A marine survey contractor collects mineral nodules and other samples from sheltered, level seabeds of sand and silt. Divers do this slowly and stir up the water. The contractor needs a tethered, tracked seabed crawler with two arms, a collector for small nodules, lights and cameras, driven by an operator on the vessel.

Small nodules must be gathered in quantity without being picked one by one. The arms take larger pieces and store them on board. An enclosed bay that can be opened on deck is needed for instruments added later. The crawler stands in a marked deck bay between dives. It is lifted on four slings from one crane hook, and may leave the water with its hollow parts still full.

The maker has a general fabrication and machine shop for metal and plastics. Outside suppliers offer castings, forgings, mouldings, composites, rubber, coatings, electronics and subsea equipment.

| Item | Target or limit |
|---|---|
| Volume | 2 a year |
| Depth | 30 m, salt water |
| Parked length × width × height | at most 4.0 × 3.7 × 2.6 m |
| Mass in air | at most 1,500 kg |
| Travel speed | at least 0.2 m/s |
| Mean ground pressure, submerged | at most 5 kPa |
| Vessel's supply | 300 V DC, 45 A; 8 kW continuous |
| Each arm | 5 kg payload, at least 1.0 m reach |
| Grip | objects up to 80 mm |
| Small nodules | 8 to 16 mm, at least 10 l stored |
| Larger samples | at least 5 l for each arm |
| Instrument bay | at least 200 l, free-draining |
| Lighting | at least 200 W |
| Lifting | safe when flooded, with one sling slack |

The designer's answer:

**Standing on silt**

Ground pressure and lifting set the layout, so I start with weight. I budget 1,200 kg in air. Adding up the pieces gives nearer 1,320 kg, so I use the higher figure for loads. I estimate the weight in water at 300 kg, to be confirmed in a tank.

I compare two long tracks with four short units. Long tracks scrub less in a turn: over a 2.3 m contact, friction acts at a mean lever of 0.58 m, against 0.79 m for four units. But for the same total pull they need a 700 Nm drive on each side, and they close off the flanks. I choose four units with 350 Nm drives, each removable as a whole, and accept the extra scrub.

Each belt is 380 mm wide and lies flat over 725 mm, so four give 1.10 m². At 300 kg that is 2.94 kN / 1.10 m² = 2.7 kPa. Two foam blocks under the front covers make this possible. They lift about 0.39 m³ × 825 kg/m³ = 320 kg. Without them the pressure would be about 5.5 kPa, over the limit.

The units are triangular, with the sprocket axis 550 mm up. A sprocket at belt level would put the underside of the 190 mm drive face only 94 mm over the bed, among stones and silt.

The hardest duty is turning on the spot on deck. With friction of 0.6, the scrub is 0.6 × 12.9 kN × 0.79 m = 6.1 kNm. Four belts at 1.03 m from the middle then pull 1.5 kN each, or 240 Nm at a sprocket. A 4.8 Nm motor and a 100:1 planetary reducer are rated at 350 Nm, with a 640 Nm peak. At 88°/s, 14 teeth of 72.6 mm pitch give 0.25 m/s.

At peak torque the belt pulls 640 / 0.157 = 4.1 kN, and its two strands load the idler with 4.1 × 1.69 = 6.9 kN. Two die springs, compressed by 38 mm at 97 N/mm, cage it at 7.4 kN. Only a stone moves it, not the drive.

Motor, brake and reducer sit in an oil-filled can, held slightly above sea pressure by a compensator. Two keys turn the sprocket hub. At the peak they bear on it with about 62 MPa if they share the load evenly. The wheels are turned HDPE on water-lubricated acetal bushes, which need no seals. The track plates are laser-cut 9.53 mm aluminium, joined by a spacer tube, welded to one and screwed to the other, that keeps wheel loads out of the drive shaft.

**Frame, lifting and flooded volumes**

The frame is sawn 6061 box and channel with laser-cut plates, TIG-welded in a jig and painted. At two a year this needs no dies or moulds. Stainless steel in the same sections would weigh three times as much. Load-bearing box sections get flood holes, and zinc anodes protect the metal. The exposed guards are bent and coped 42.4 × 2.6 mm stainless tube.

A front track carries an estimated 4.6 kN in air. On its 120 × 80 × 6 mm outrigger that makes 4.6 × 0.425 = 1.96 kNm, or 27 MPa. Beside a weld I allow a yield of 110 MPa. The deck turn raises the stress to an estimated 86 MPa, so I want that measured.

Four swivel hoist rings stand on 80 × 80 × 12 mm posts. I size the front ones for 20 kN each, against an estimated 16 kN when flooded with one sling slack. At 20 kN the post's root corner sees 44 MPa from bending and 6 MPa from direct pull, 50 MPa together, which is under half the yield. Walls of 5 mm would see 81 + 13 = 94 MPa and leave only 15% below yield, too little over a deck. Each ring is rated at 2,700 kg, or 26.5 kN, in any direction.

The instrument bay is a box on the right, made of routed HDPE panels, hot-air welded, with a screwed outer cover. On the left a closed, free-flooding HDPE pod of similar mass balances it in air. Foam in that pod would lift about 355 kg, more than the crawler's whole weight in water, so it stays flooded. Twelve 50 mm drains empty it in about 20 s. I rotationally mould it with a 10 mm wall, which leaves no seam to split under the trapped water. A mould for two a year is hard to justify, and welded panels are the fallback.

**Two arms**

Electric joints run from the tether's supply through a converter, while hydraulic arms would need a power pack as well. Each arm measures 450 mm from shoulder to elbow and 750 mm on to the fingertips.

At full stretch, 5 kg puts 5 × 9.81 × 1.2 = 59 Nm on the shoulder. The arm's own parts add about 52 Nm in air. A size 25 strain wave reducer at 100:1 gives only 1.25 × 100 × 0.65 = 81 Nm with my motor. The shoulder therefore gets size 32 at 160:1, which gives 130 Nm and is rated at 120. The elbow needs 37 + 15 = 52 Nm, so size 25, rated at 70 Nm, is enough there. Slew carries no weight on a level bed; its 60 Nm resists 50 N sideways at the tips. The bought wrist gives 15 Nm, where 5 kg held 100 mm off its axis needs 4.9 Nm.

The joint housings are turned and anodised. They hold motor, brake, encoder and driver behind a spring-loaded seal. The links are aluminium plates, with a 19 mm web that makes one beam of the upper arm. In the hand, a 6.5 kN actuator works on 24 mm levers and 258 mm fingers, so each tip presses with about 300 N before friction.

**Moving nodules without jamming a pump**

A pump in the nodule line would be simplest, but this one passes only 8 mm solids. Instead it draws screened water and feeds two jets, one in each nozzle. Its 17 m³/h gives 2.4 l/s a jet, which I expect to draw in another 5 l/s at each mouth.

The narrowest passage is 44 mm. A polyurethane snout slides down 125 mm and leaves 29 mm over a hard bed. The inflow there is 5 l/s / (π × 44 × 29 mm²) = 1.2 m/s. The snout folds if it meets a stone. Nodules stay behind 6 mm slots in a stainless basket, and surplus water leaves through the tank wall. How far the silt in it clouds the cameras' view is to be tested.

**Power, assembly and service**

The tether ends at a rear junction box. The rear housing is oil-filled, to carry converter heat to its wall; the front one holds air and the controls. At 30 m the tube wall sees only 0.3 × 85 / 11.5 = 2.2 MPa, so its thickness is set by the M5 cap screws in its ends. Cables follow the frame, with slack coils at the zoom camera, whose aim is set by hand. Connectors let housings, drives and joints be unplugged without opening them, but the oil hoses to the drives and the rear housing must be clamped off first.

The frame is welded and painted first. Housings and bench-built track units follow, then the lower housing, guards, centre cover, collector, foam, outer covers and pods. Lamps, arms, light panels, hoses and harness come last. A track unit comes off outward once its cable, its oil hose and four M12 screws are undone.

**Check against the brief**

- Volume: open for the pod, the only piece that needs a dedicated mould. The mould must be quoted and weighed against welded panels.
- Depth: to be tested. Housings and seals are chosen for 3 bar.
- Size: met. It is 3.56 m long, or 3.76 m with the light panels fully forward, 3.33 m wide and 2.29 m high.
- Mass: met by estimate at about 1,320 kg, to be weighed.
- Speed: met at 0.25 m/s.
- Ground pressure: 2.7 kPa by estimate, to be tested.
- Supply: not yet shown. Tracks take 12 A, the pump 10 A and the rest about 4 A, which is 7.8 kW. That is only 0.2 kW under the limit, and the estimated peak of 42 A leaves 3 A. The controller must cap the total draw, and the currents must be measured before release.
- Arms: reach met at 450 + 750 = 1,200 mm from the shoulder, but only 0.84 m of it is left at the bed. I have to ask the buyer whether the 1.0 m must hold there; if so, the forearm must grow to about 0.85 m and the joint torques be worked out again. The 5 kg payload is met on joint torque, as the shoulder needs 59 + 52 = 111 of its 120 Nm in air and less in water; the wrist's strength in bending is to be tested.
- Grip: the fingers open to 100 mm, but the hold on an 80 mm nodule is to be tested. A straight tine would stand 20 mm from the fingers' middle plane and push a large nodule off centre. The hand's fixed tine is therefore folded from sheet and cranked out to 40 mm, half the width of an 80 mm nodule, so that the fingers close on its middle. The crank lies 170 mm along the tine, as one nearer the palm would meet the nozzle guard sooner when the arm slews inward. Between the tine and the 12.7 mm thick fingers that leaves 40 − 6 = 34 mm, so the hold on smaller pieces is to be tested too.
- Nodules: storage met at about 14 l; pickup is to be tested.
- Larger samples: volume met at 7 l an arm. The path back over the shoulder is to be tried on both sides.
- Instrument bay: met at about 275 l. It drains through two 100 mm holes low in its inner wall and two 20 mm holes in its floor.
- Lighting: met at 230 W.
- Lifting: not yet met. The posts are strong enough by calculation, but at 20 kN a front post passes 2.2 kNm of bending and 19 kN of pull into a cross beam with 6 mm walls. The weld at its foot and the beam's walls below must be worked out to match. So must the deck rail, an open channel that the flooded instrument bay twists. The whole must then be proof-loaded.

Some points stay open. Tracks and castors have no suspension, so the crawler suits level beds only, and the narrow castors may sink in silt. Their load and sinkage must be worked out, and wider wheels fitted if they plough. The guards stand within the arms' range, so the controller must keep the arms clear; the zones it has to bar are not set yet. With the upper arm level over the bumper, an arm reaches the bed 0.84 m ahead of its shoulder, not the full 1.2 m.

The model that follows has no strengthening under the lifting posts yet. That holds up the release of the whole crawler.

design.py (build123d, millimetres) builds the pieces and their assembly, and ends with product, the parts list, where each made piece names the folder of its shop programs. Its other words: bodies: what moves as one, the first standing still; joins: how the copies of a body hold; joints: a tree, each at 0 in the pose drawn; stops: copies that meet at the end of a range; loops: pins that close a linkage; couples: gears, screws, belts and cables; rolls: how it runs on the floor; springs: their two ends; cables: drawn only; order: each copy with the way it comes from, and how far; show: about six seconds of the product at work; along: threaded on before the wire is fixed; yearly: how many are made in a year; spec: the ratings, loads, sizes and flows of such a product; drives: what moves each axis; tools: tool points with their payload. Part 1 of 6:

FILE: design.py
"""Tracked seabed crawler: four triangular track units, two arms, a suction collector and lights, for 30 m of water."""

import math
from collections import namedtuple
from contextlib import contextmanager

from build123d import *


# ---------------------------------------------------------------- sizes
T2, T3, T4, T5, T6, T10, T13, T16, T19 = 1.9, 3.04, 3.42, 4.76, 6.35, 9.53, 12.7, 15.88, 19.05  # sheet gauges
PITCH = {3: 0.5, 4: 0.7, 5: 0.8, 6: 1, 8: 1.25, 10: 1.5, 12: 1.75, 16: 2, 24: 3}  # ISO coarse threads
CLEAR = {3: 3.4, 4: 4.5, 5: 5.5, 6: 6.6, 8: 9, 10: 11, 12: 13.5, 16: 18}  # ISO 273 clearance holes
PRESS, BOND = 0.03, 0.04  # interference of metal press fits; play of bonded seats
EDGE_BREAK, OPEN_HOLE = 0.3, 15  # on cut edges that lie open to the hand; smaller holes lie under screw heads
CONNECTOR_L, CONNECTOR_THREAD = {12: 32, 16: 45}, 8  # bulkhead connectors with their plugs, by thread
CONNECTOR_RIM, FACE_CORD, FACE_GROOVE = 3.5, 1.5, (2, 1.15)  # their flange, its O-ring, and the groove's width and depth

# Frame
CHANNEL = BEAM_H, BEAM_W, BEAM_T = 120, 65, 8
RAIL, POST, LIFT_POST, BAR, STRUT = (120, 80, 6), (80, 80, 5), (80, 80, 12), (50, 50, 4), (40, 40, 3)  # box sections
FLOOD_D = 10  # holes through which closed sections flood and drain
NOSE = 1500  # front face from the middle; the rear is alike
WEB = NOSE - BEAM_W
BASE_Z, DECK_Z = 282, 1495
BASE_MID, BASE_TOP = BASE_Z + BEAM_H / 2, BASE_Z + BEAM_H
DECK_MID, DECK_TOP = DECK_Z + BEAM_H / 2, DECK_Z + BEAM_H
BASE_HALF, DECK_HALF = 725, 960
DECK_INNER = DECK_HALF - BEAM_W
RAIL_X, POST_Y, MIDDLE_Y = 565, 700, 250
RIB_X = (-655, -98, 98, 655)
APRON_DEPTH, APRON_HALF = 350, 780
APRON_TOP = BASE_TOP + T6
AXLE_BAR_Z, AXLE_BAR_Y = 540, 135
SHELF_TOP = AXLE_BAR_Z + BAR[0] / 2 + T6
V_Y, V_FOOT_X, V_KNEE_X, V_HEAD_X, V_KNEE_Z, CROSSBAR_Z = -1425, 147, 325, 497, 975, 1118
STRUT_TIE_Z, HOSE_TIE_Z, TIE_W, TIE_T = (1055, 1175, 1465), (1108, 900), 7.6, 1.5
CASTOR_Y, CASTOR_H, CASTOR_D, CASTOR_TRAIL, CASTOR_HOLES = -1455, 195, 140, 50, (126, 86)
CASTOR_POSE = {-1: -35, 1: 0}
SIDE_SCREEN, SIDE_SCREEN_X, SIDE_SCREEN_Z = (220, 640), 660, 890
ANODE_Y, RUNG, RUNG_Y = (-400, 0, 400), (20, 20, 2), (-600, -300, 0, 300, 600)
BIN_X, BIN_W, BIN_L, BIN_H = 370, 234, 336, 100

# Track units; v runs along a unit from its sprocket toward its nose
TRACK_X, TRACK_Y, SPROCKET_Z = 1030, 900, 550
BELT_W, BELT_T, LUG_H, BELT_PITCH, CLIP_X = 380, 10, 22, 72.6, 110
SPROCKET_R, SPROCKET_TEETH, SPROCKET_T, SPROCKET_PCD = 157, 14, T19, 90
WHEEL_D, WHEEL_W = 200, 60
WHEEL_Z = WHEEL_D / 2 + BELT_T + LUG_H
AXLES = [(500, 180), (250, WHEEL_Z), (30, WHEEL_Z)]  # nose idler
IDLER_V, IDLER_TRAVEL, BELT_STRETCH, PLATE_TIE = -475, 80, 30, (-230, 190)  # for a belt of 41 pitches
IDLER_STOP_V = IDLER_V - BELT_STRETCH + IDLER_TRAVEL
PLATE_TAIL = IDLER_STOP_V - WHEEL_D / 2 + 5  # inside the idler's rim, even at its stop
PLATE_GAP, AXLE_D, BUSH_BORE = 290, 30, 30.3  # a bush keeps half its play when pressed in and wet
PLATE_OUT = PLATE_GAP / 2 + T10
BLOCK, IDLER_BLOCK_NOSE, SPRING_BLOCK_SCREWS = (50, 50), 50, (-28, 28)
SPRING_U, IDLER_HALF = PLATE_OUT + 1 + BLOCK[0] / 2, PLATE_OUT + 1 + BLOCK[0]
HUB_L, HUB_D, HUB_SEAT, BUSH_D, BUSH_L, BUSH_FLANGE = 280, 60, 56, 42, 36, 4.3
SPRING_D, SPRING_BORE, SPRING_FITTED, ROD_SEAT, SEAT_NUT_Z, SEAT_WASHER_T, GUIDE_FLANGE, GUIDE_L = 50, 25, 267, 24, 80, 3, 4, 108
SPRING_SEAT = SEAT_NUT_Z + SEAT_WASHER_T + GUIDE_FLANGE
SPRING_BLOCK_V = IDLER_V + SPRING_SEAT + SPRING_FITTED + GUIDE_FLANGE + BLOCK[1] / 2
SPACER_D, SPACER_WALL, SPACER_Z = 120, 16, 308
STUB_L, STUB_FLANGE, STUB_PCD, SPROCKET_SEAT, SPROCKET_BUSH_D = 54, (76, 7), 56, 68, 50
MOUNT_T, MOUNT_Z = T16, 230
MOUNT_X = TRACK_X - PLATE_OUT - MOUNT_T
MOUNT_BOLTS = [(-65, 255), (65, 255), (-145, 420), (145, 420)]  # the lower pair pulls, so it lies below spacer and outrigger
# Track drive; z runs outward from the inner track plate
FACE_D, FACE_T, FACE_PILOT, TIE_PCD, GEAR_PCD, HEAD_SEAT_D = 190, 20, 80, 168, 100, 15
CAN_D, CAN_WALL, CAN_BORE, CAN_L = 150, 6, 139, 266
CAP_T, PLUG_L = 12, 14
GEAR_L, MOTOR_L, BRAKE_L, RESOLVER_L, MOTOR_PCD = 110, 80, 22, 12, 104
SHAFT_D, KEY, KEYWAY_TO = 40, (12, 8, 80), 23.3  # two DIN 6885 keys
JOURNAL_D, SHAFT_PLAY, SHAFT_SHORT, END_SCREW, END_WASHER = 50, 0.03, 1, 16, (47, 8)  # the journal's end is the hub's shoulder
GEAR_D, GEAR_NOSE_D, SEAL_D, SEAL_W, PILOT_L = 132, 118, 62, 7, 9
GEAR_DOWEL_D, GEAR_DOWEL_L, GEAR_DOWEL_WALL, GEAR_DOWEL_HOLE = 10, 24, 2, 13
DRIVE_PORTS, DRIVE_PLUGS = [(-37, 0), (37, 0)], [(-58, 0), (58, 0)]  # oil hose and connector; drain, and filler and bleeder at the crown
MODULE_SCREWS, MODULE_BASE, DRIVE_EARTH, MOTOR_LEAD_R = [(0, -24), (0, 24)], 4, (45, 26), 57

# Arms
ARM_X, ARM_Y, PEDESTAL_TOP, PEDESTAL_W, PEDESTAL_L = 505, -1423, 524, 128, 150
PEDESTAL_FOOT = 230, 40
SHOULDER_Z, UPPER_ARM, FOREARM = 638, 450, 750
ARM_POSE = {-1: (2, 90, -110), 1: (5, 22, 140)}  # slew, shoulder from upright, elbow from straight
ARM_RANGE = (-60, 60), (0, 110), (-145, 150)
FORE_RUNG, WRIST_SCREWS = 150, (258, 288)
ARM_WEB_AT, ARM_WEB_L, ARM_WEB_PITCH = 215, 220, 48
ARM_WEB_SCREWS = [ARM_WEB_AT + k * ARM_WEB_PITCH for k in range(-2, 3)]
WRIST_0, WRIST_NECK, PALM_0, PALM_L, PALM_D = 240, 320, 398, 64, 92
PALM_PCD, JAW_MOTOR_D, JAW_FLANGE, WRIST_STUB = 76, 54, (88, 6), (32, 13, 18)  # the stub's diameter, flat and length
JAW_MOTOR_L = PALM_0 + PALM_L - WRIST_NECK
KNUCKLE_T, KNUCKLE_H, KNUCKLE_W, KNUCKLE_GAP, PIVOT_X, PIVOT_H, LEVER = 8, 42, 40, 40, 33, 30, 24
FINGER_SLOT = T13 + 0.6
FINGER_L, JAW_DRAWN, JAW_OPEN = FOREARM - PALM_0 - PALM_L - PIVOT_H, 54, 100
THUMB_SCREWS = [(-30, 16), (30, 16)]
TINE_CRANK, TINE_Y = 170, 40  # where the back tine is cranked, past the nozzle guard, and how far it then stands from the fingers' middle plane
# Joint modules; z runs from the middle toward the output
JointSize = namedtuple("JointSize", "d pcd cover gear_d gear_l gear_pcd gear_screws cup_d ratio peak")
SIZE_25 = JointSize(116, 107, 98, 96, 22, 86, 8, 74, 100, 110)  # slew and elbow
SIZE_32 = JointSize(162, 153, 144, 142, 28, 132, 12, 96, 160, 200)  # shoulder
JOINT_HALF, COVER_D, COVER_T, BOSS_D, COVER_PIN_Z = 34, SIZE_25.cover, 6, 86, 36.5
OUTPUT_Z, OUTPUT_D, OUTPUT_PCD, SPIGOT_D, TRUNNION_D = JOINT_HALF + 7.5, 60, 44, 20, 30
WAVE_Z, WAVE_TOP, WAVE_GRIP, BEARING_W = 5.5, 27.5, 17.5, 5
STATOR_D, STATOR_Z, END_WINDING, ROTOR_BORE = 76, (-14.5, -0.5), 5, 28
BRAKE_D, BRAKE_Z = 66, (34, 47)
DOWEL_D, DOWEL_HOLE, DOWEL_DEPTH = 6, 6.2, 11  # two dowels, tight in the link and free in the output, take the torque if its screws slip
PLATE_DOWEL_L, TURRET_DOWEL_L, DOWEL_MOUTH = 16, 22, 6.6
DOWEL_PROUD = PLATE_DOWEL_L - T6
BRAKE_FLAT, WAVE_FLAT, WAVE_HUB_Z = 6.1, 5, (11, 18.5)  # flats on the rotor shaft
REAR_BOSS_Z, IDLE_Z = BRAKE_Z[1] + 3, BRAKE_Z[1] + 4.5  # behind the brake: the cover's back, and the upper arm's idle plate
CHAMBER_D, COVER_RECESS = COVER_D - 4, (80, 4)  # the wiring chamber between driver and brake
DRIVER_D, DRIVER_T, DRIVER_Z, DRIVER_PCD = 92, 1.6, -21, 85
PORT_Z, PORT_ANGLES, PORT_END_R, PORT_NOTCH, SPOT_FACE = -20.5, (-16, 16), 45, (39, 12), (22, 1.5)  # the board's notch at a port: its root and width
LEAD_SLOT, LEAD_R, LEAD_PITCH = (27, 8), 31.5, 2  # the phase leads' way through the board: its root and width
SOCKET_R, SOCKET_L, SOCKET_H, PLUG_STICKOUT = 30, 8, 5, 6
SOCKETS = {"in": (-75, 1, 12), "out": (75, -1, 12), "motor": (105, 1, 9), "brake": (-105, -1, 6)}  # angle, the way round that its mouth looks, width
ARM_CABLE, FOREARM_T = 7, T5

# Panel posts and light panels
PANEL_POST_X, PANEL_POST_Y, LEG_SLOPE, LEG_L, POST_LEAN = 685, -1230, 42, 495, 28
STEM, STEM_COLLAR_D, STEM_COLLAR_Z = (48, 4), 58, 105
POST_FOOT_HOLES = (96, 70)
KNEE_R, KNEE_SWING, POST_RUNGS, HEAD_0, HEAD_L, HEAD_SCREWS, STEM_L, POST_L = 35, 20, (85, 170), 215, 80, (235, 275), 145, 500
TILT_R, TILT_SWING, TILT_DEPTH, TILT_OFFSET = 28, 30, 55, 42
PANEL, PANEL_RIM, PANEL_ROUND, PANE_T, WINDOW_T, MASK_T, LED_STRIP_T = (540, 235, 41), 17, 10, 6, 3, 3, 3
PANEL_STEPS = [(450, 170), (390, 140), (335, 110), (280, 80)]
PANEL_HOLES = [(25, -55), (25, -8), (-25, -55), (-25, -8)]
PANEL_PORT = (-110, -94)
PANEL_TILT, PANEL_POSE = 20, {-1: (-9.5, PANEL_HOLES[0]), 1: (-4.5, PANEL_HOLES[1])}  # roll, hole in use

# Guards
TUBE_D, TUBE_WALL, TUBE_BEND, COPE_D, COPE_BACK = 42.4, 2.6, 50, 42.5, 10
FOOT, WIDE_FOOT, FOOT_HOLES = (55, 98), 110, [(0, -36), (0, 36)]
FOOT_Y = -(WEB + BEAM_T + T6)
GUARD_X, GUARD_POST_X, GUARD_Y, GUARD_Z, LAMP_RAIL_Z = 925, 475, -1650, 1908, 1690
TOP_RAIL_Y, TOP_RAIL_Z, STAY_Z, UPPER_STAY_Z = -1560, 2032, 1825, 1958
STAY_Y = -900
HANDLE_X, HANDLE_Y = 320, -1580
BUMPER_X, HOOP_X, BUMPER_Y, BUMPER_Z, BUMPER_KNEE_Z, BUMPER_TOP_Y, BUMPER_TOP_Z = 745, 295, -1720, 298, 450, -1610, 665
MID_RAIL_Z, NOZZLE_GUARD_Z = 565, 520
WING_FOOT_Y = -1350


def on_slant(z):
    """The y of the bumper's slanted tubes at a height."""
    return BUMPER_Y + (BUMPER_TOP_Y - BUMPER_Y) * (z - BUMPER_KNEE_Z) / (BUMPER_TOP_Z - BUMPER_KNEE_Z)


def mirrored(points):
    return [(-x, *rest) for x, *rest in points]


def both_sides(*points):
    """A line of points on the right, continued by its mirror image."""
    return [*points, *mirrored(points)[::-1]]


X, Y, Z = Vector(1, 0, 0), Vector(0, 1, 0), Vector(0, 0, 1)
SLANT = Vector(0, BUMPER_TOP_Y - BUMPER_Y, BUMPER_TOP_Z - BUMPER_KNEE_Z).normalized()
# Bent tubes: centre line, and the direction of the tube on which each end is coped
MAIN_HOOP = both_sides((GUARD_X, FOOT_Y, DECK_MID), (GUARD_X, GUARD_Y, DECK_MID), (GUARD_X, GUARD_Y, GUARD_Z)), None, None
GUARD_POST = [(GUARD_POST_X, FOOT_Y, DECK_MID), (GUARD_POST_X, GUARD_Y, DECK_MID), (GUARD_POST_X, GUARD_Y, GUARD_Z)], None, X
SIDE_STAY = [(GUARD_X, GUARD_Y, STAY_Z), (GUARD_X, STAY_Y, STAY_Z), (GUARD_X, STAY_Y, DECK_TOP + T6)], Z, None
TOP_HOOP = both_sides((GUARD_X, TOP_RAIL_Y, STAY_Z), (GUARD_X, TOP_RAIL_Y, TOP_RAIL_Z)), Y, Y
UPPER_STAY = [(GUARD_X, TOP_RAIL_Y, UPPER_STAY_Z), (GUARD_X, STAY_Y - 100, UPPER_STAY_Z), (GUARD_X, STAY_Y - 100, STAY_Z)], Z, Y
CORNER_RAIL = [(GUARD_POST_X, TOP_RAIL_Y, TOP_RAIL_Z), (GUARD_POST_X, TOP_RAIL_Y, GUARD_Z), (GUARD_X, TOP_RAIL_Y, GUARD_Z)], X, Z
GRAB_RAIL = both_sides((HANDLE_X, FOOT_Y, DECK_MID), (HANDLE_X, HANDLE_Y, DECK_MID)), None, None
NOZZLE_HOOP = both_sides((HOOP_X, BUMPER_Y, BUMPER_Z - 26), (HOOP_X, BUMPER_Y, BUMPER_KNEE_Z), (HOOP_X, BUMPER_TOP_Y, BUMPER_TOP_Z)), None, None
NOZZLE_GUARD = both_sides((HOOP_X, on_slant(NOZZLE_GUARD_Z), NOZZLE_GUARD_Z), (HOOP_X, -1820, 550)), SLANT, SLANT
RIGHT_WING = [(HOOP_X, BUMPER_Y, BUMPER_Z), (BUMPER_X, BUMPER_Y, BUMPER_Z), (BUMPER_X, BUMPER_Y, BUMPER_KNEE_Z), (BUMPER_X, BUMPER_TOP_Y, BUMPER_TOP_Z),
              (BUMPER_X, WING_FOOT_Y, BUMPER_TOP_Z), (BUMPER_X, WING_FOOT_Y, APRON_TOP + T6)], Z, None
LEFT_WING = mirrored(RIGHT_WING[0]), Z, None

# Upper body, lower housing and top box
BODY_TOP, CHEEK_IN, CHEEK_OUT = 1935, 205, 900
CHEEK_X, CHEEK_W, BODY_H = (CHEEK_IN + CHEEK_OUT) / 2, CHEEK_OUT - CHEEK_IN, BODY_TOP - DECK_TOP
CHEEK_LINE = [(NOSE, 1), (1560, 135), (1560, 165), (1400, BODY_H), (3, BODY_H)]  # from the middle, over the deck
LIFT_X, COVER_POST_D, FOAM, FOAM_Y = 520, 30, (560, 1120), -755  # the foam lies forward, to trim the crawler in water
EYE_THREAD, EYE_SHANK, LIFT_CAP_T, HOOK = 24, 55, 55, Vector(0, -450, 3750)  # the crane's hook stands over the centre of mass
EYE_SEAT_D, EYE_FLANGE_T, EYE_SPINDLE_D, EYE_HEAD, EYE_KEY, EYE_PLAY = 70, 10, 40, (56, 11), 19, 0.2  # the hoist ring's bolt
SWIVEL_H, BOW_PIN_D, BOW_HUB_D, BOW_D, BOW_R, BOW_LEG = 40, 24, 48, 26, 49, 80  # its swivel and bow
SWIVEL_TOP, BOW_PIVOT_Z = EYE_FLANGE_T + SWIVEL_H, EYE_FLANGE_T + SWIVEL_H / 2
NOTCH_Y, NOTCH_BACK, DECK_SCREW_X = -1300, -750, 110
COVER_SCREW_Y, TANK_SCREW_Y = (-1400, -720), (-675, -MIDDLE_Y)
UPPER_PLATE, UPPER_PLATE_Z, PIPE_X, HOSE_FLANGE_D, HOSE_FLANGE_PCD = (364, 240), 1786, 85, 156, 126
LOWER_PLATE, LOWER_PLATE_Z, JET_X = (362, 172), 1352, 68
HOUSING_Z, HOUSING_Y, HOUSING_STEP, HOUSING_CENTRE, HOUSING_WING = 1185, -1330, 15, 400, 690
HOUSING_BACK, HOUSING_LIP, HOUSING_SCREW_Y, HOUSING_SCREW_Z = -POST_Y - RAIL[1] / 2, -1402, -1386, 1535
WING_X, WING_SCREW_X = HOUSING_CENTRE / 2 + T3 + HOUSING_WING / 2, 260
SIDE_LAMP_Y, UNDER_LAMP_X, SPLITTER_Y, SPLITTER = -800, 300, -1220, (160, 60, 36)
SPLITTER_SCREWS = [(-60, 0), (60, 0)]
WING_PLATE, WING_PLATE_X, WING_PLATE_Z = (56, 94), 585, 1432
TOP_BOX, TOP_BOX_Y, BOX_FRAME, BOX_RECESS, BOX_RING, RING_D, RING_BORE = (374, 300, 338), -1000, 22, 70, (102, 178), 122, 84
BOX_SCREWS, BOX_DRAINS, DRAIN_D, LEAD_HOLE, LEAD_Y = (300, 220), [(0, -115), (0, 0)], 50, 16, NOTCH_BACK - 40

# Pods
POD_X, POD_W, POD_Z, POD_ROUND, POD_WALL = -1345, 684, 1440, 90, 10  # the wall carries the pod's water as it leaves the sea
POD_H = 472
POD_LINE = [(-1510, 0), (150, 0), (150, POD_H), (-1050, POD_H), (-1510, 145)]
POD_RAIL_X, POD_RAIL_Y, POD_RAIL_H, POD_RAIL = (-1457, -1240), (-770, 0), 165, (45, 45, 3)
TRAY, TRAY_AT, BRACE_SLOPE, BRACE_X = (420, 840), (-1370, -385), 30, -1470
BEARER_L, SLEEVE, POD_DRAIN_X, POD_DRAIN_Y, POD_VENT_Y = 870, (24, 5), (-110, 0, 110), (-600, -480, -360, -130), -900
POD_PLATE, POD_PLATE_AT, POD_PLATE_SCREW_X, POD_PLATE_SCREW_Y = (376, 1056), (-1310, -484), (-150, -50, 50, 150), -1000
BEARER_Z = POD_Z - T6 - BAR[0] / 2
CASE_X, CASE_Y, CASE_Z = 1005, -1025, 1771
CASE_W, CASE_L, CASE_H, CASE_T = 603, 838, 586, 16  # between the ends, and under the ribs
GROOVE_D, GROOVE_PITCH, GROOVE_0, GROOVES, BAND = 7.938, 20.5, 101, 10, (164, 556)
RIB_H = GROOVE_D / 2
CASE_CORE = CASE_T - RIB_H
CASE_BOLTS, CASE_PAD, BAND_SCREWS, LID_SCREWS = (400, 240), (600, 400), [(0, -260), (0, 260)], (-300, 0, 300)
CASE_STUB_Y, CASE_RIB, CASE_RIB_L = 250, (30, 50, 3), 280
CASE_HANDLE_Y, CASE_HANDLE_SCREWS = 350, [(-70, 0), (70, 0)]

# Collector
NOZZLE_X, NOZZLE_D, NOZZLE_WALL, NOZZLE_BEND, NOZZLE_SLOPE = 222, 63.5, 3, 127, 38
PIPE_WALL = 1.6
NOZZLE_START, NOZZLE_TIP_Y, NOZZLE_TIP_Z = Vector(0, -1570, 545), -1780, 162
NOZZLE_WAY = Vector(0, -1, 0).rotate(Axis.X, NOZZLE_SLOPE)
NOZZLE_UP = Z.rotate(Axis.X, NOZZLE_SLOPE)
JET_D, JET_WALL, JET_RISE, JET_BEND, JET_RUN, JET_RETURN, JET_HOSE_D = 20, 3, 64, 36, 325, 40, 28
JET_DROP = 2 * JET_BEND - JET_RISE  # it blows a little under the nozzle's axis
JET_HOLE, JET_PROUD, JET_COPE_D = 20.24, 2.5, 50  # the hole in the nozzle (51/64 inch), how far the jet's tip stands into the bore, and its cope
JET_FLANGE_D, JET_COLLAR_D = 62, 44
BEAD_D, BEAD_L, SPIGOT_SEAT_D, FEED_BEND = 21.6, 6, 24, 150  # hose tails for a bore of 20
SNOUT_D, SNOUT_WALL, SNOUT_L, SNOUT_TRAVEL = 56, 4, 172, 125
MOUTH_D, MOUTH_RIM, MOUTH_GRIP = 44, 7, 20  # the bright rim at a nozzle's tip
MOUTH_Z = NOZZLE_TIP_Z - 1 - MOUTH_RIM
RAM_Y, RAM_FOOT, RAM_L, RAM_D, RAM_ROD_D, RAM_EYE, RAM_MOTOR_L, LUG_R = 56, 16, 190, 30, 10, (16, 12), 90, 10  # the snout's actuator, behind the nozzle
NOZZLE_FOOT, NOZZLE_FOOT_HOLES, NOZZLE_FOOT_Y, GUSSET_SEAT, GUSSET_BACK = (90, 100), (68, 76), -(WEB + BEAM_T + T10), 150, 21
HOSE_D, HOSE_ROOT, HOSE_PITCH, HOSE_GRIP = 77, 72, 18, 40
JET_START, JET_TAIL_L = NOZZLE_START + NOZZLE_UP * JET_RISE, HOSE_GRIP + 14
NOZZLE_LINE = [NOZZLE_START, NOZZLE_START + NOZZLE_WAY * ((NOZZLE_TIP_Y - NOZZLE_START.Y) / NOZZLE_WAY.Y), Vector(0, NOZZLE_TIP_Y, NOZZLE_TIP_Z)]
GUSSET = NOZZLE_START + NOZZLE_WAY * GUSSET_SEAT - Vector(0, NOZZLE_FOOT_Y, BASE_MID)  # from its foot to the nozzle's axis
GUSSET_ANGLE = GUSSET.get_angle(NOZZLE_WAY)
BEND_START = (NOZZLE_LINE[1] - NOZZLE_START).length - NOZZLE_BEND * math.tan(math.radians(90 - NOZZLE_SLOPE) / 2)  # along the slope
PIPE_Y, JET_PIPE_Y = (-1380, -660), (-1400, -1290)
HOSE_LINE = [(PIPE_X, PIPE_Y[0], UPPER_PLATE_Z), (108, -1540, 1750), (169, -1650, 1647), (243, -1670, 1471), (270, -1600, 1297), (249, -1505, 1112),
             (222, -1493, 860), (218, -1499, 705), tuple(NOZZLE_START + X * NOZZLE_X)]
JET_HOSE_LINE = [(JET_X, JET_PIPE_Y[0], LOWER_PLATE_Z), (105, -1530, 1338), (185, -1635, 1280), (255, -1622, 1195), (276, -1570, 1105), (245, -1556, 970),
                 (224, -1552, 840), (220, -1558, 705), tuple(JET_START + X * NOZZLE_X)]
TANK_W, TANK_H, TANK_Y, TANK_RIM, PUMP_Z, PUMP_PCD, PUMP_FOOT_X = 350, 275, (-690, -200), 24, 1760, 140, 85
TANK_L, TANK_MID = TANK_Y[1] - TANK_Y[0], sum(TANK_Y) / 2
OUTLET_AT, OUTLET_ROOT = 95, 130  # the pump's outlets, from its flange and from its axis
FEED_LINE = [Vector(0, TANK_Y[1] + OUTLET_AT, PUMP_Z - OUTLET_ROOT), Vector(0, TANK_Y[1] + OUTLET_AT, LOWER_PLATE_Z), Vector(0, JET_PIPE_Y[1] - HOSE_GRIP, LOWER_PLATE_Z)]
OVERFLOW, OVERFLOW_X = (220, 56), 128
BASKET_W, BASKET_L, BASKET_LIP, BASKET_Y = 330, 365, 120, -655
GASKET_T, GASKET_SET = 2, 1.7  # free and squeezed

# Lamps and cameras
LAMP_CORNERS, LAMP_ROUND, LAMP_WALL, LAMP_T, LAMP_FLOOR, LED_PCD, LED_D = 144, 48, 18, 54, 20, 120, 56
LAMP_BEZEL = 64, 54
LAMP_WINDOW_T, WINDOW_SAG = 12, 2  # for 3 bar
LAMP_SCREW, LAMP_PORT = (0, 40), (40, 23)
LAMP_POSE = [(-817, 30, 22, -4, 214), (538, 20, 0, 0, 120), (800, 32, 0, -5, 127)]  # x, tilt, turn, roll, drop under the rail
CLAMP_W, CLAMP_L, CLAMP_H, CLAMP_EAR, CLAMP_SCREW_X, HANGER_REACH = 72, 40, 42, 27, 30, 70
CAMERA_X, CAMERA_D, CAMERA_L, CAMERA_PAN, CAMERA_TILT = -684, 84, 270, 36, 39
PAN_SWING, NOD_MIDDLE, NOD_SWING = 90, 20, 45
MAST_H, YOKE_RISE, COLLAR_DROP, COLLAR_W, STOP_R = 36, 90, 84, 60, 18
STEM_H, SONAR_X = 96, -366
SENSOR_BAR, SENSOR_BAR_Y, SENSOR_BAR_Z, LASER_X, STAND_Y, STAND_SCREW_X = (320, 95), -1120, 962, 106, -790, 60

# Pressure housings
BOTTLE_D, BOTTLE_WALL, BOTTLE_BORE, BOTTLE_L, BOTTLE_Z, BOTTLE_PCD, STRAP_X, STRAP_D = 170, 12, 147, 230, 720, 158.5, 89, 8
STRAP_R, STRAP_LEG, CRADLE_T, LINER_W = (BOTTLE_D + STRAP_D) / 2 + GASKET_SET, 170, 20, 16
BOTTLE_PORTS, BOTTLE_PORT_Z, TRAY_Z, TRAY_SCREWS = (-45, -15, 15, 45), 10, -9, [(-30, -32), (30, -32)]
PORT_THREADS, SERVICE_PORT_Z, FRAME_EARTH = (16, 12, 12, 16), 55, Vector(-180, 30)
STRIP_X, STRIP_SCREWS, TRAY_EARTH = 78, [(0, -56), (0, 56)], Vector(65.2, 55)
CAP_EARTH, CAP_BOND, TUBE_BOND_X = Vector(50, 36), Vector(-58, -22), 60  # studs: inside a cap, outside it, and on the tube's back
BOARD, BOARD_HOLES, STANDOFF = (110, 84, 1.6), (100, 74), 8
PLUG_X, PLUG_PITCH = 46, 5.08
BOARD_PLUGS = {"supply": (-PLUG_X, 21.75), "upper lamps": (-PLUG_X, 7.25), "lower lamps": (-PLUG_X, -7.25), "contactor": (-PLUG_X, -21.75),
               "bus": (PLUG_X, 18), "depth": (PLUG_X, 0), "leak": (PLUG_X, -15)}
COMPENSATOR_X, REAR_DECK_Y, JUNCTION_SCREWS = 330, 1290, [(-125, 0), (125, 0)]

# Materials and finishes
AL, SHEET, SS, POM = "aluminium 6061-T6", "aluminium 5052-H32", "stainless steel 316", "acetal (POM)"
GREY, DARK, BLACK, YELLOW = "#aeb6b8 paint", "#454b4f paint", "#17191b paint", "#e6d22e paint"
BRIGHT, STEEL, ANODISED = "aluminium", "stainless steel", "#23262a anodised"
EARTH, OIL_HOSE = "green and yellow plastic", "#b58a3a plastic"
BLACK_PLASTIC, YELLOW_PLASTIC, WARM, COOL = "#1c1e20 plastic", "#e6d22e plastic", "#ffdf9e plastic", "#c4d6ff plastic"

# ---------------------------------------------------------------- features that many pieces share
PIECES = {}
LOW = (Align.CENTER, Align.CENTER, Align.MIN)


def title(function):
    return function.__name__.removeprefix("make_").replace("_", " ").capitalize().replace(" o ring", " O-ring").replace("Led ", "LED ")


def made(material, finish, **words):
    """Lists a piece that the shop makes."""
    def listed(function):
        PIECES[title(function)] = {"folder": function.__name__.removeprefix("make_"), "material": material, "finish": finish, **words}
        return function
    return listed


def bought(name, material, finish, grams=None, **words):
    """Lists a piece that is bought."""
    def listed(function):
        PIECES[title(function)] = {"bought": name, "material": material, "finish": finish, **({"grams": grams} if grams else {}), **words}
        return function
    return listed


def threads(d, mouths, run, male=False, pitch=None):
    return [{"male": male, "d": d, "pitch": pitch or PITCH[d], "from": Vector(p), "to": Vector(p) + run} for p in mouths]


def at(origin=(0, 0, 0), z=Z, x=None, y=None):
    """A place, given by its z axis and its x or y axis."""
    if x is None:
        x = y.cross(z) if y is not None else X - z * z.X if abs(z.X) < 0.9 else Y - z * z.Y
    return Location(Plane(Vector(origin), x_dir=x, z_dir=z))


def circle_of(pcd, count, start=0, z=0):
    return [(X * (pcd / 2)).rotate(Axis.Z, start + 360 * k / count) + Z * z for k in range(count)]


def corners(w, h, z=0):
    return [Vector(i * w / 2, j * h / 2, z) for i in (-1, 1) for j in (-1, 1)]


def raised(points, z):
    return [Vector(p) + Z * z for p in points]


def holes(d, mouths, way=Z, depth=None):
    """Holes in the piece being built, whose mouths look along way; through all, without a depth."""
    with Locations(*[at(p, way) for p in mouths]):
        if depth:
            Cylinder(d / 2, depth, align=(Align.CENTER, Align.CENTER, Align.MAX), mode=Mode.SUBTRACT)
        else:
            Hole(d / 2)


def countersunk(size, mouths):
    """Holes for ISO 10642 heads."""
    with Locations(*mouths):
        CounterSinkHole(CLEAR[size] / 2, 1.125 * size, counter_sink_angle=90)


def boss(d, z0, z1, mode=Mode.ADD):
    with Locations((0, 0, z0)):
        Cylinder(d / 2, z1 - z0, align=LOW, mode=mode)


def bore(d, z0, z1):
    boss(d, z0, z1, Mode.SUBTRACT)


def lead_in(part, size, *rims):
    """Chamfers the round edges given as (diameter, z)."""
    edges = [e for e in part.edges().filter_by(GeomType.CIRCLE) for d, z in rims if abs(2 * e.radius - d) < 0.01 and (e.arc_center - Z * z).length < 0.01]
    chamfer(edges, size)


def break_edges(part, size):
    """Chamfers the square outside edges, but for those of screw holes; a size of 0 leaves the blank as it is cut."""
    normals = {}
    for face in part.faces():
        for edge in face.edges():
            normals.setdefault(edge, []).append(face.normal_at(edge @ 0.5))
    square = [e for e in part.edges() if normals[e][0].get_angle(normals[e][-1]) > 60 and not e.is_interior]
    if size:
        chamfer([e for e in square if not (e.is_closed and e.length < math.pi * OPEN_HOLE)], size)


def break_ends(part, size):
    """Chamfers the sawn ends of a member that lies along z."""
    if size:
        chamfer([e for face in part.faces().filter_by(GeomType.PLANE) if abs(face.normal_at().Z) > 0.5 for e in face.edges()], size)


def seal_lead_in(d, mouth, length):
    """A 20 degree cone that eases an O-ring into a bore whose mouth looks away from z = 0."""
    way = math.copysign(1, mouth)
    with Locations(at(Z * (mouth - way * length), way * Z)):
        Cone(d / 2, d / 2 + length * math.tan(math.radians(20)), length, align=LOW, mode=Mode.SUBTRACT)


def outline(points, radius=0, plane=Plane.XY):
    """A polygon with rounded corners: one radius, or one for each corner."""
    radii = radius if isinstance(radius, list) else [radius] * len(points)
    turn = sum(a[0] * b[1] - a[1] * b[0] for a, b in zip(points, [*points[1:], points[0]]))
    with BuildSketch(plane) as sketch:
        Polygon(*(points if turn > 0 else points[::-1]), align=None)
        for point, r in zip(points, radii):
            if r:
                fillet(sketch.vertices().sort_by_distance((*point, 0))[0], r)
    return sketch.sketch


def oblong(w, h, radius=0, z=0):
    with BuildSketch(Plane.XY.offset(z)) as sketch:
        RectangleRounded(w, h, radius) if radius else Rectangle(w, h)
    return sketch.sketch


def annulus(outer, inner, plane=Plane.XY):
    with BuildSketch(plane) as sketch:
        Circle(outer / 2)
        if inner:
            Circle(inner / 2, mode=Mode.SUBTRACT)
    return sketch.sketch


def flatted(d, flat_x, z):
    """A circle with one flat."""
    with BuildSketch(Plane.XY.offset(z)) as sketch:
        Circle(d / 2)
        with Locations((flat_x, 0)):
            Rectangle(d, d, align=(Align.MIN, Align.CENTER), mode=Mode.SUBTRACT)
    return sketch.sketch


def arc_slot(plane, radius, width, middle, swing):
    """A slot round the plane's origin, in which a screw or pin swings to either side of the middle angle."""
    with BuildSketch(plane) as sketch:
        with BuildLine(mode=Mode.PRIVATE) as line:
            CenterArc((0, 0), radius, middle - swing, 2 * swing)
        SlotArc(line.wire(), width)
    return sketch.sketch


def box_section(w, h, wall):
    with BuildSketch() as sketch:
        Rectangle(w, h)
        Rectangle(w - 2 * wall, h - 2 * wall, mode=Mode.SUBTRACT)
    return sketch.sketch


def channel_section():
    return outline(both_sides((BEAM_H / 2, 0), (BEAM_H / 2, BEAM_W), (BEAM_H / 2 - BEAM_T, BEAM_W), (BEAM_H / 2 - BEAM_T, BEAM_T)))


def beside(points, gap):
    """The line that runs to the left of a line of points, at a gap."""
    lefts = [Z.cross(Vector(b) - Vector(a)).normalized() for a, b in zip(points, points[1:])]
    moved = [Vector(p) + (m + n) * (gap / (1 + m.dot(n))) for p, m, n in zip(points, [lefts[0], *lefts], [*lefts, lefts[-1]])]
    return [(p.X, p.Y) for p in moved]


def bend_radius(t):
    return math.ceil(1.5 * t)


def folded(points, t):
    """The section of a folded sheet in the YZ plane; the metal lies to the left of the points."""
    lefts = [(Vector(b) - Vector(a)).cross(Vector(c) - Vector(b)).Z > 0 for a, b, c in zip(points, points[1:], points[2:])]
    near, far = ([0, *(bend_radius(t) + t * (left == outer) for left in lefts), 0] for outer in (True, False))
    return outline([*points, *beside(points, t)[::-1]], near + far[::-1], Plane.YZ)


def round_corners(part, t, radius=2):
    """Rounds the four corners of a folded sheet's blank"""
    fillet([e for e in part.edges().filter_by(GeomType.LINE) if abs(e.length - t) < 0.01], radius)


def ring(outer, inner, z0, z1):
    with BuildPart() as part:
        extrude(annulus(outer, inner, Plane.XY.offset(z0)), z1 - z0)
    return part.part


def other_hand(piece):
    with BuildPart() as part:
        add(piece.mirror(Plane.YZ), clean=False)
    return part.part


def round_tube(d, wall, length):
    return ring(d, d - 2 * wall, 0, length)


def box_tube(section, length, start=0, end=0):
    """A length of box section along z from 0, with its ends mitred about y."""
    w, h, wall = section
    a, b = (math.tan(math.radians(angle)) * (w / 2 + 1) for angle in (start, end))
    with BuildPart() as part:
        extrude(box_section(*section), length + 2 * w, both=True)
        extrude(outline([(-w / 2 - 1, -a), (w / 2 + 1, a), (w / 2 + 1, length + b), (-w / 2 - 1, length - b)], 0, Plane.XZ), h, both=True, mode=Mode.INTERSECT)
        holes(FLOOD_D, [(-w / 2, 0, z) for z in ([80, length - 80] if length > 300 else [length / 2])], -X, wall)  # flood holes
    return part.part


def bent_tube(points, d, wall, radius):
    with BuildPart() as part:
        with BuildLine() as line:
            FilletPolyline(*points, radius=radius)
        way = (points[1] - points[0]).normalized()
        sweep(annulus(d, d - 2 * wall, Plane(at(points[0], way) * Rot(0, 0, 30))), line.wire())
    return part.part


def from_start(points):
    return [Vector(p) - Vector(points[0]) for p in points]


def guard_line(points, first, last):
    """A guard tube's centre line from its own origin, cut back at coped ends, and its copes."""
    line = from_start(points)
    copes = [(line[k], way) for k, way in ((0, first), (-1, last)) if way is not None]
    for k, inward, way in ((0, 1, first), (-1, -2, last)):
        if way is not None:
            line[k] = line[k] + (line[inward] - line[k]).normalized() * COPE_BACK
    return line, copes


def guard_tube(points, first, last):
    line, copes = guard_line(points, first, last)
    with BuildPart() as part:
        add(bent_tube(line, TUBE_D, TUBE_WALL, TUBE_BEND))
        for centre, way in copes:
            holes(COPE_D, [centre + way * TUBE_D], way, 2 * TUBE_D)
    return part.part


def coped_tube(length, both=True):
    """A straight guard tube along z, between the axes of tubes that cross it along y."""
    with BuildPart() as part:
        extrude(annulus(TUBE_D, TUBE_D - 2 * TUBE_WALL, Plane.XY.offset(COPE_BACK)), length - COPE_BACK * (1 + both))
        holes(COPE_D, [(0, 0, 0), (0, 0, length)][:1 + both], Y)
    return part.part


def hexagon(flats, z0, z1, mode=Mode.ADD):
    with BuildSketch(Plane.XY.offset(z0)) as sketch:
        RegularPolygon(flats / 2, 6, major_radius=False)
    extrude(sketch.sketch, z1 - z0, mode=mode)


def o_ring(inner, cord):
    with BuildPart() as part:
        Torus((inner + cord) / 2, cord / 2)
    return part.part


# ---------------------------------------------------------------- standard fasteners, all A4 stainless
def make_cap_screw(d, length):
    head, key = {3: (5.5, 2.5), 4: (7, 3), 5: (8.5, 4), 6: (10, 5), 8: (13, 6), 10: (16, 8), 12: (18, 10), 16: (24, 14)}[d]
    with BuildPart() as part:
        boss(d, -length, 0)
        boss(head, 0, d)
        hexagon(key, 0.45 * d, d, Mode.SUBTRACT)
    return part.part


def make_button_screw(d, length):
    head, key = {4: (7.6, 2.5), 5: (9.5, 3), 6: (10.5, 4), 8: (14, 5)}[d]
    with BuildPart() as part:
        revolve(outline([(0, -length), (d / 2, -length), (d / 2, 0), (head / 2, 0), (head / 2, 0.2 * d), (0.45 * d, 0.55 * d), (0, 0.55 * d)], 0, Plane.XZ), Axis.Z)
        hexagon(key, 0.2 * d, d, Mode.SUBTRACT)
    return part.part


def make_countersunk_screw(d, length):
    with BuildPart() as part:
        revolve(outline([(0, -length), (d / 2, -length), (d / 2, -0.62 * d), (1.12 * d, 0), (0, 0)], 0, Plane.XZ), Axis.Z)
        hexagon({4: 2.5, 5: 3}[d], -0.44 * d, 0, Mode.SUBTRACT)
    return part.part


def make_threaded_rod(d, length):
    return ring(d, 0, -length, 0)


def make_dowel_pin(d, length):
    return ring(d, 0, 0, length)


NUTS = {6: (10, 5.2), 8: (13, 6.8), 10: (16, 8.4), 12: (18, 10.8), 16: (24, 14.8)}  # across flats, height


def make_lock_nut(d):
    flats, height = NUTS[d]
    with BuildPart() as part:
        hexagon(flats, 0, height)
        boss(0.87 * flats, height, height + 0.3 * d)
        Hole(d / 2)
    return part.part


@bought("large washer ISO 7093 M10", SS, STEEL)
def make_large_washer():
    return ring(30, 10.5, 0, 2.5)


@bought("large washer ISO 7093 M16", SS, STEEL)
def make_seat_washer():
    return ring(50, 17, 0, SEAT_WASHER_T)


@bought("earth stud M4 with ring lug, nut and toothed washer", SS, STEEL, threads=threads(4, [(0, 0)], -6 * Z, True))
def make_earth_stud():
    with BuildPart() as part:
        boss(4, -6, 9)
        boss(9, 0, 1.5)
        hexagon(7, 1.5, 7)
    return part.part


def penetrator(d, flats, height, hole):
    with BuildPart() as part:
        boss(d, -8, 0)
        hexagon(flats, 0, height / 2)
        boss(flats - 2, height / 2, height)
        Hole(hole / 2)
    return part.part


@bought("subsea cable gland M12x1.5 with seal, for 7 mm", SS, STEEL, threads=threads(12, [(0, 0)], -8 * Z, True, 1.5))
def make_cable_gland():
    return penetrator(12, 16, 20, 7.1)


@bought("subsea cable gland M8x1 with thread seal, for 4 mm", SS, STEEL, threads=threads(8, [(0, 0)], -8 * Z, True, 1))
def make_small_gland():
    return penetrator(8, 11, 12, 4.1)


@bought("subsea cable gland M12x1.5 with seal, for 5 mm", SS, STEEL, threads=threads(12, [(0, 0)], -8 * Z, True, 1.5))
def make_lamp_gland():
    return penetrator(12, 16, 20, 5.1)


def connector(d, flats, length):
    """A potted socket, with the keyed plug and locking sleeve of its cable. Its flange squeezes an O-ring by 23 % on a flat seat."""
    width, depth = FACE_GROOVE
    with BuildPart() as part:
        boss(d, -CONNECTOR_THREAD, 0)
        boss(d + 2 * CONNECTOR_RIM, 0, 2.5)
        hexagon(flats, 2.5, 8)
        boss(flats - 0.5, 8, 0.7 * length)
        boss(d, 0.7 * length, length)
        extrude(annulus(d + 1 + 2 * width, d + 1), depth, mode=Mode.SUBTRACT)
    return part.part


@bought("subsea bulkhead connector M12x1.5 with face seal, keyed socket and plug, 600 V 20 A", SS, BLACK_PLASTIC, 35, threads=threads(12, [(0, 0)], -CONNECTOR_THREAD * Z, True, 1.5))
def make_bulkhead_connector():
    return connector(12, 16, CONNECTOR_L[12])


@bought("ORING 14x1.5", "rubber NBR", "black rubber")
def make_connector_o_ring():
    return o_ring(14, FACE_CORD)

@bought("subsea bulkhead connector M16x1.5 with face seal, keyed socket and plug, 600 V 40 A", SS, BLACK_PLASTIC, 70, threads=threads(16, [(0, 0)], -CONNECTOR_THREAD * Z, True, 1.5))
def make_power_connector():
    return connector(16, 21, CONNECTOR_L[16])


@bought("ORING 18x1.5", "rubber NBR", "black rubber")
def make_power_o_ring():
    return o_ring(18, FACE_CORD)


# ---------------------------------------------------------------- frame; long members lie along z, with x up
def foot_holes(places):
    """The bolt holes of guard feet that stand upright on a channel's web."""
    return [(up, 0, side * along) for along in places for side in (-1, 1) for _, up in FOOT_HOLES]


@made(AL, GREY)
def make_base_beam(edge=EDGE_BREAK):
    with BuildPart() as part:
        extrude(channel_section(), BASE_HALF, both=True)
        extrude(outline([(0, BASE_HALF), (BASE_HALF, 0), (0, -BASE_HALF)], 0, Plane.YZ), BEAM_H, both=True, mode=Mode.INTERSECT)
        holes(CLEAR[8], foot_holes([HOOP_X]), Y)
        holes(CLEAR[10], [(p.Y, 0, side * NOZZLE_X + p.X) for side in (-1, 1) for p in corners(*NOZZLE_FOOT_HOLES)], Y)
        break_ends(part, edge)
    return part.part


@made(AL, GREY)
def make_beam_rib():
    w, h = BEAM_H / 2 - BEAM_T - 0.2, BEAM_W - BEAM_T
    with BuildPart() as part:
        extrude(outline(both_sides((w - 8, 0), (w, 8), (w, h))), T6)
    return part.part


@made(AL, GREY)
def make_tow_eye():
    with BuildPart() as part:
        extrude(outline(both_sides((65, 0), (65, 115)), [0, 60, 60, 0]), T19)
        holes(56, [(0, 58)])
    return part.part


@made(AL, GREY)
def make_side_rail():
    with BuildPart() as part:
        extrude(box_section(*RAIL), WEB, both=True)
        holes(6, [(0, RAIL[1] / 2, y) for y in ANODE_Y], Y, RAIL[2])
        holes(FLOOD_D, [(0, 0, end * TRACK_Y) for end in (-1, 1)], X)
    return part.part


@made(AL, GREY)
def make_cross_tie():
    return box_tube(RAIL, 2 * RAIL_X - RAIL[1])


@made(AL, GREY)
def make_track_outrigger():
    return box_tube(RAIL, MOUNT_X - RAIL_X - RAIL[1] / 2)


@made(AL, DARK)
def make_track_mount(edge=EDGE_BREAK):
    """Its origin is on the sprocket's axis; the drive passes through the fork."""
    low, gap = MOUNT_Z - SPROCKET_Z, FACE_D / 2 + 4
    with BuildPart() as part:
        extrude(outline(both_sides((172, low), (172, 25), (gap, 25), (gap, -gap)), [10, 8, 2, gap - 1, gap - 1, 2, 8, 10]), MOUNT_T)
        holes(CLEAR[12], [(v, z - SPROCKET_Z) for v, z in MOUNT_BOLTS])
        break_edges(part, edge)
    return part.part


@made(AL, GREY)
def make_axle_bar():
    with BuildPart() as part:
        extrude(box_section(*BAR), MOUNT_X, both=True)
        holes(CLEAR[8], [(0, 0, side * x) for side in (-1, 1) for x in (STAND_SCREW_X, UNDER_LAMP_X, BIN_X)], X)  # for screws, and to flood
        holes(HEAD_SEAT_D, [(BAR[0] / 2, 0, side * UNDER_LAMP_X) for side in (-1, 1)], X, BAR[2])
    return part.part


@made(AL, GREY)
def make_stanchion():
    return box_tube(BAR, AXLE_BAR_Z - BAR[0] / 2 - BASE_TOP)


@made(AL, GREY)
def make_motor_shield():
    with BuildPart() as part:
        extrude(outline(both_sides((65, 0), (65, 128)), [0, 5, 5, 0]), T6)
        holes(12, [(0, 80)])
    return part.part


@made(AL, GREY)
def make_shelf(edge=EDGE_BREAK):
    with BuildPart() as part:
        extrude(oblong(260, 2 * AXLE_BAR_Y + BAR[0] - 10, 5), T6)
        holes(CLEAR[8], corners(2 * STRAP_X, 2 * STRAP_R))
        holes(6, [(side * STAND_SCREW_X, AXLE_BAR_Y) for side in (-1, 1)])
        break_edges(part, edge)
    return part.part


@made(SHEET, BLACK)
def make_bin_trough(edge=EDGE_BREAK):
    """An open bin of 7 l behind each arm, which reaches it by folding back over its shoulder"""
    with BuildPart() as part:
        extrude(folded(both_sides((BIN_L / 2, BIN_H), (BIN_L / 2, 0))[::-1], T3), BIN_W / 2, both=True)
        round_corners(part, T3)
        holes(CLEAR[8], [(0, end * AXLE_BAR_Y) for end in (-1, 1)])
        with GridLocations(80, 80, 3, 3):
            Hole(FLOOD_D / 2)
        break_edges(part, edge)
    return part.part


@made(SHEET, BLACK)
def make_bin_side(edge=EDGE_BREAK):
    with BuildPart() as part:
        extrude(outline(both_sides((BIN_L / 2, 0), (BIN_L / 2, BIN_H)), [8, 2, 2, 8]), T3)
        break_edges(part, edge)
    return part.part


@made(AL, GREY)
def make_apron(edge=EDGE_BREAK):
    """Its origin is the middle of the front edge."""
    with BuildPart() as part:
        extrude(outline(both_sides((BASE_HALF - BEAM_W, 0), (BASE_HALF, BEAM_W), (BASE_HALF, 92), (APRON_HALF, 92), (APRON_HALF, APRON_DEPTH)), 5), T6)
        holes(CLEAR[8], [(side * BUMPER_X, NOSE + WING_FOOT_Y + y) for side in (-1, 1) for _, y in FOOT_HOLES])
        holes(CLEAR[8], [p + (side * PANEL_POST_X, NOSE + PANEL_POST_Y) for side in (-1, 1) for p in corners(*POST_FOOT_HOLES)])
        holes(6, [(x, NOSE + SPLITTER_Y) for x, _ in SPLITTER_SCREWS])
        break_edges(part, edge)
    return part.part


@made(AL, GREY)
def make_rear_deck(edge=EDGE_BREAK):
    with BuildPart() as part:
        extrude(oblong(2 * RAIL_X + 40, 260, 10), T6)
        holes(CLEAR[10], [(side * COMPENSATOR_X, y) for side in (-1, 1) for y in (-40, 40)])
        holes(CLEAR[8], JUNCTION_SCREWS)
        holes(4, [FRAME_EARTH])
        break_edges(part, edge)
    return part.part


@made(SHEET, GREY)
def make_pedestal():
    """Its origin is on the slew axis, in the top face."""
    h = PEDESTAL_TOP - APRON_TOP - T6
    with BuildPart() as part:
        extrude(folded(both_sides((PEDESTAL_L / 2, -h), (PEDESTAL_L / 2, 0)), T6), PEDESTAL_W / 2, both=True)
        extrude(outline(both_sides((33, -h - 1), (33, -30)), [0, 6, 6, 0], Plane.XZ), PEDESTAL_L, both=True, mode=Mode.SUBTRACT)
        joint_seat(0)
    return part.part


@made(AL, GREY)
def make_pedestal_foot():
    with BuildPart() as part:
        extrude(oblong(*PEDESTAL_FOOT, 8), T6)
    return part.part


@made(AL, DARK)
def make_castor_leg():
    return box_tube(POST, BASE_Z - CASTOR_H - T10)


@made(AL, DARK)
def make_castor_pad():
    with BuildPart() as part:
        extrude(oblong(160, 120, 10), T10)
        holes(CLEAR[10], [(0, 0), *corners(*CASTOR_HOLES)])
    return part.part


@made(AL, DARK)
def make_deck_post():
    return box_tube(POST, DECK_Z - BASE_TOP)


@made(AL, GREY)
def make_deck_beam(edge=EDGE_BREAK):
    with BuildPart() as part:
        extrude(channel_section(), DECK_HALF, both=True)
        holes(CLEAR[8], foot_holes([HANDLE_X, GUARD_POST_X, GUARD_X]), Y)
        break_ends(part, edge)
    return part.part


@made(AL, GREY)
def make_deck_rail():
    with BuildPart() as part:
        extrude(channel_section(), WEB, both=True)
        holes(CLEAR[8], [(BEAM_H / 2, GUARD_X + 4 - DECK_INNER, end * STAY_Y + y) for end in (-1, 1) for _, y in FOOT_HOLES], X, BEAM_T)
    return part.part


HOUSING_SCREW_X = [side * WING_X + k * WING_SCREW_X for side in (-1, 1) for k in (-1, 1)]


@made(AL, GREY)
def make_nose_cross_beam():
    with BuildPart() as part:
        extrude(channel_section(), DECK_INNER, both=True)
        holes(CLEAR[8], foot_holes([HANDLE_X, GUARD_POST_X]), Y)
        holes(6, [(BEAM_H / 2, WEB + COVER_SCREW_Y[0], side * DECK_SCREW_X) for side in (-1, 1)], X, BEAM_T)
        holes(6, [(-BEAM_H / 2, WEB + HOUSING_SCREW_Y, x) for x in HOUSING_SCREW_X], -X, BEAM_T)
    return part.part


@made(AL, GREY)
def make_main_cross_beam():
    with BuildPart() as part:
        extrude(box_section(*RAIL), DECK_INNER, both=True)
        holes(FLOOD_D, [(0, 0, side * LIFT_X) for side in (-1, 1)], X)
        holes(6, [(BEAM_H / 2, POST_Y + y, side * DECK_SCREW_X) for side in (-1, 1) for y in (COVER_SCREW_Y[1], TANK_SCREW_Y[0])], X, RAIL[2])
        holes(6, [(HOUSING_SCREW_Z - DECK_MID, -RAIL[1] / 2, x) for x in HOUSING_SCREW_X], -Y, RAIL[2])
    return part.part


@made(AL, GREY)
def make_middle_cross_beam():
    with BuildPart() as part:
        extrude(channel_section(), DECK_INNER, both=True)
        for d, x in ((6, DECK_SCREW_X), (8, PUMP_FOOT_X)):
            holes(d, [(BEAM_H / 2, BEAM_W / 2, side * x) for side in (-1, 1)], X, BEAM_T)
    return part.part


@made(AL, GREY)
def make_lifting_post():
    return box_tube(LIFT_POST, BODY_H - T3 - LIFT_CAP_T)


@made(AL, GREY)
def make_lifting_cap():
    with BuildPart() as part:
        extrude(oblong(POST[0], POST[1]), LIFT_CAP_T)
        Hole(EYE_THREAD / 2)
    return part.part


@made(AL, GREY)
def make_cover_post():
    with BuildPart() as part:
        boss(COVER_POST_D, 0, BODY_H - T3)
        holes(10, [Z * (BODY_H - T3)], Z, 18)
    return part.part


@made(AL, GREY)
def make_apron_bracket():
    return box_tube(STRUT, APRON_HALF - RAIL_X - RAIL[1] / 2)


@made(AL, GREY)
def make_cable_rung():
    with BuildPart() as part:
        extrude(box_section(*RUNG), RAIL_X, both=True)
    return part.part


LOWER_STRUT = Vector(V_KNEE_X - 10 - V_FOOT_X, 0, V_KNEE_Z - T10 - APRON_TOP)
UPPER_STRUT = Vector(V_HEAD_X - V_KNEE_X - 10, 0, DECK_Z - V_KNEE_Z - T10)


@made(AL, GREY)
def make_lower_strut():
    lean = LOWER_STRUT.get_angle(Z)
    return box_tube(BAR, LOWER_STRUT.length, lean, lean)


@made(AL, GREY)
def make_upper_strut():
    lean = UPPER_STRUT.get_angle(Z)
    return box_tube(STRUT, UPPER_STRUT.length, lean, lean)


@made(AL, GREY)
def make_strut_flange():
    with BuildPart() as part:
        extrude(oblong(116, 64, 5), T10)
        holes(12, [(0, 0)])  # lets the struts flood
    return part.part


@bought("cable tie 7.6 x 200", "PA6", BLACK_PLASTIC, flexible=True)
def make_strut_tie():
    with BuildPart() as part:
        with BuildSketch():
            RectangleRounded(STRUT[0] + 2 * TIE_T, STRUT[1] + 2 * TIE_T, TIE_T)
            with Locations((0, STRUT[1] / 2 + 3)):
                Rectangle(10, 6)
            Rectangle(STRUT[0], STRUT[1], mode=Mode.SUBTRACT)
        extrude(amount=TIE_W / 2, both=True)
    return part.part


CROSSBAR_HALF = V_HEAD_X - (DECK_Z - CROSSBAR_Z) * UPPER_STRUT.X / UPPER_STRUT.Z - STRUT[0] / 2 * UPPER_STRUT.length / UPPER_STRUT.Z


@made(AL, GREY)
def make_crossbar():
    lean = UPPER_STRUT.get_angle(Z)
    with BuildPart() as part:
        add(box_tube(STRUT, 2 * CROSSBAR_HALF, -lean, lean))
        holes(CLEAR[8], [(0, 0, CROSSBAR_HALF)], Y)
        holes(HEAD_SEAT_D, [(0, -STRUT[1] / 2, CROSSBAR_HALF)], -Y, STRUT[2])
    return part.part


@made(SHEET, BLACK)
def make_silt_screen(edge=EDGE_BREAK):
    """Keeps the silt that the rear tracks raise away from the cameras."""
    with BuildPart() as part:
        extrude(oblong(2 * RAIL_X + 40, 900, 10), T3)
        break_edges(part, edge)
    return part.part


@made(SHEET, BLACK)
def make_side_screen(edge=EDGE_BREAK):
    with BuildPart() as part:
        extrude(oblong(*SIDE_SCREEN, 15), T3)
        break_edges(part, edge)
    return part.part


@made(AL, DARK)
def make_pod_hanger():
    return box_tube(BAR, DECK_Z - POD_Z + T6)


@made(AL, DARK)
def make_pod_bearer(edge=EDGE_BREAK):
    with BuildPart() as part:
        add(box_tube(BAR, BEARER_L))
        break_ends(part, edge)
    return part.part


BRACE_L = (-BRACE_X - RAIL_X - POST[0] / 2) / math.cos(math.radians(BRACE_SLOPE))


@made(AL, DARK)
def make_pod_brace():
    return box_tube(BAR, BRACE_L, 90 - BRACE_SLOPE, -BRACE_SLOPE)


POD_RODS = [Vector(x, y) for x in POD_RAIL_X for y in POD_RAIL_Y]
POD_DRAINS = [Vector(POD_X + x, y) for x in POD_DRAIN_X for y in POD_DRAIN_Y]  # they empty the pod in 20 s, and let a hose in to flush it
POD_PLATE_SCREWS = [Vector(POD_PLATE_AT[0] + x, POD_PLATE_SCREW_Y) for x in POD_PLATE_SCREW_X]


@made(AL, DARK)
def make_pod_tray(edge=EDGE_BREAK):
    with BuildPart() as part:
        extrude(oblong(*TRAY, 20), T6)
        holes(CLEAR[12], [p - TRAY_AT for p in POD_RODS])
        holes(DRAIN_D + 20, [p - TRAY_AT for p in POD_DRAINS])
        break_edges(part, edge)
    return part.part


@made(AL, GREY)
def make_case_stub():
    return box_tube(POST, CASE_X - T10 - DECK_INNER - BEAM_T)


@made(AL, DARK)
def make_case_rib():
    return box_tube(CASE_RIB, CASE_RIB_L)


@made(AL, GREY)
def make_case_pad(edge=EDGE_BREAK):
    """Its origin faces the middle of the ribbed pod's wall."""
    with BuildPart() as part:
        with Locations((0, -70)):
            add(extrude(oblong(*CASE_PAD, 20), T10, mode=Mode.PRIVATE))
        holes(CLEAR[10], [p - Y * 20 for p in corners(*CASE_BOLTS)])
        break_edges(part, edge)
    return part.part


CASTOR = "stainless swivel castor, 140 mm polyurethane wheel, 500 kg"


@bought(CASTOR, SS, DARK, 1000)
def make_castor_plate():
    with BuildPart() as part:
        extrude(oblong(160, 120, 12, CASTOR_H - 6), 6)
        boss(90, CASTOR_H - 16, CASTOR_H - 6)
        boss(20, CASTOR_H - 36, CASTOR_H - 16)
        boss(40, CASTOR_H - 42, CASTOR_H - 36)
        holes(CLEAR[10], corners(*CASTOR_HOLES))
    return part.part
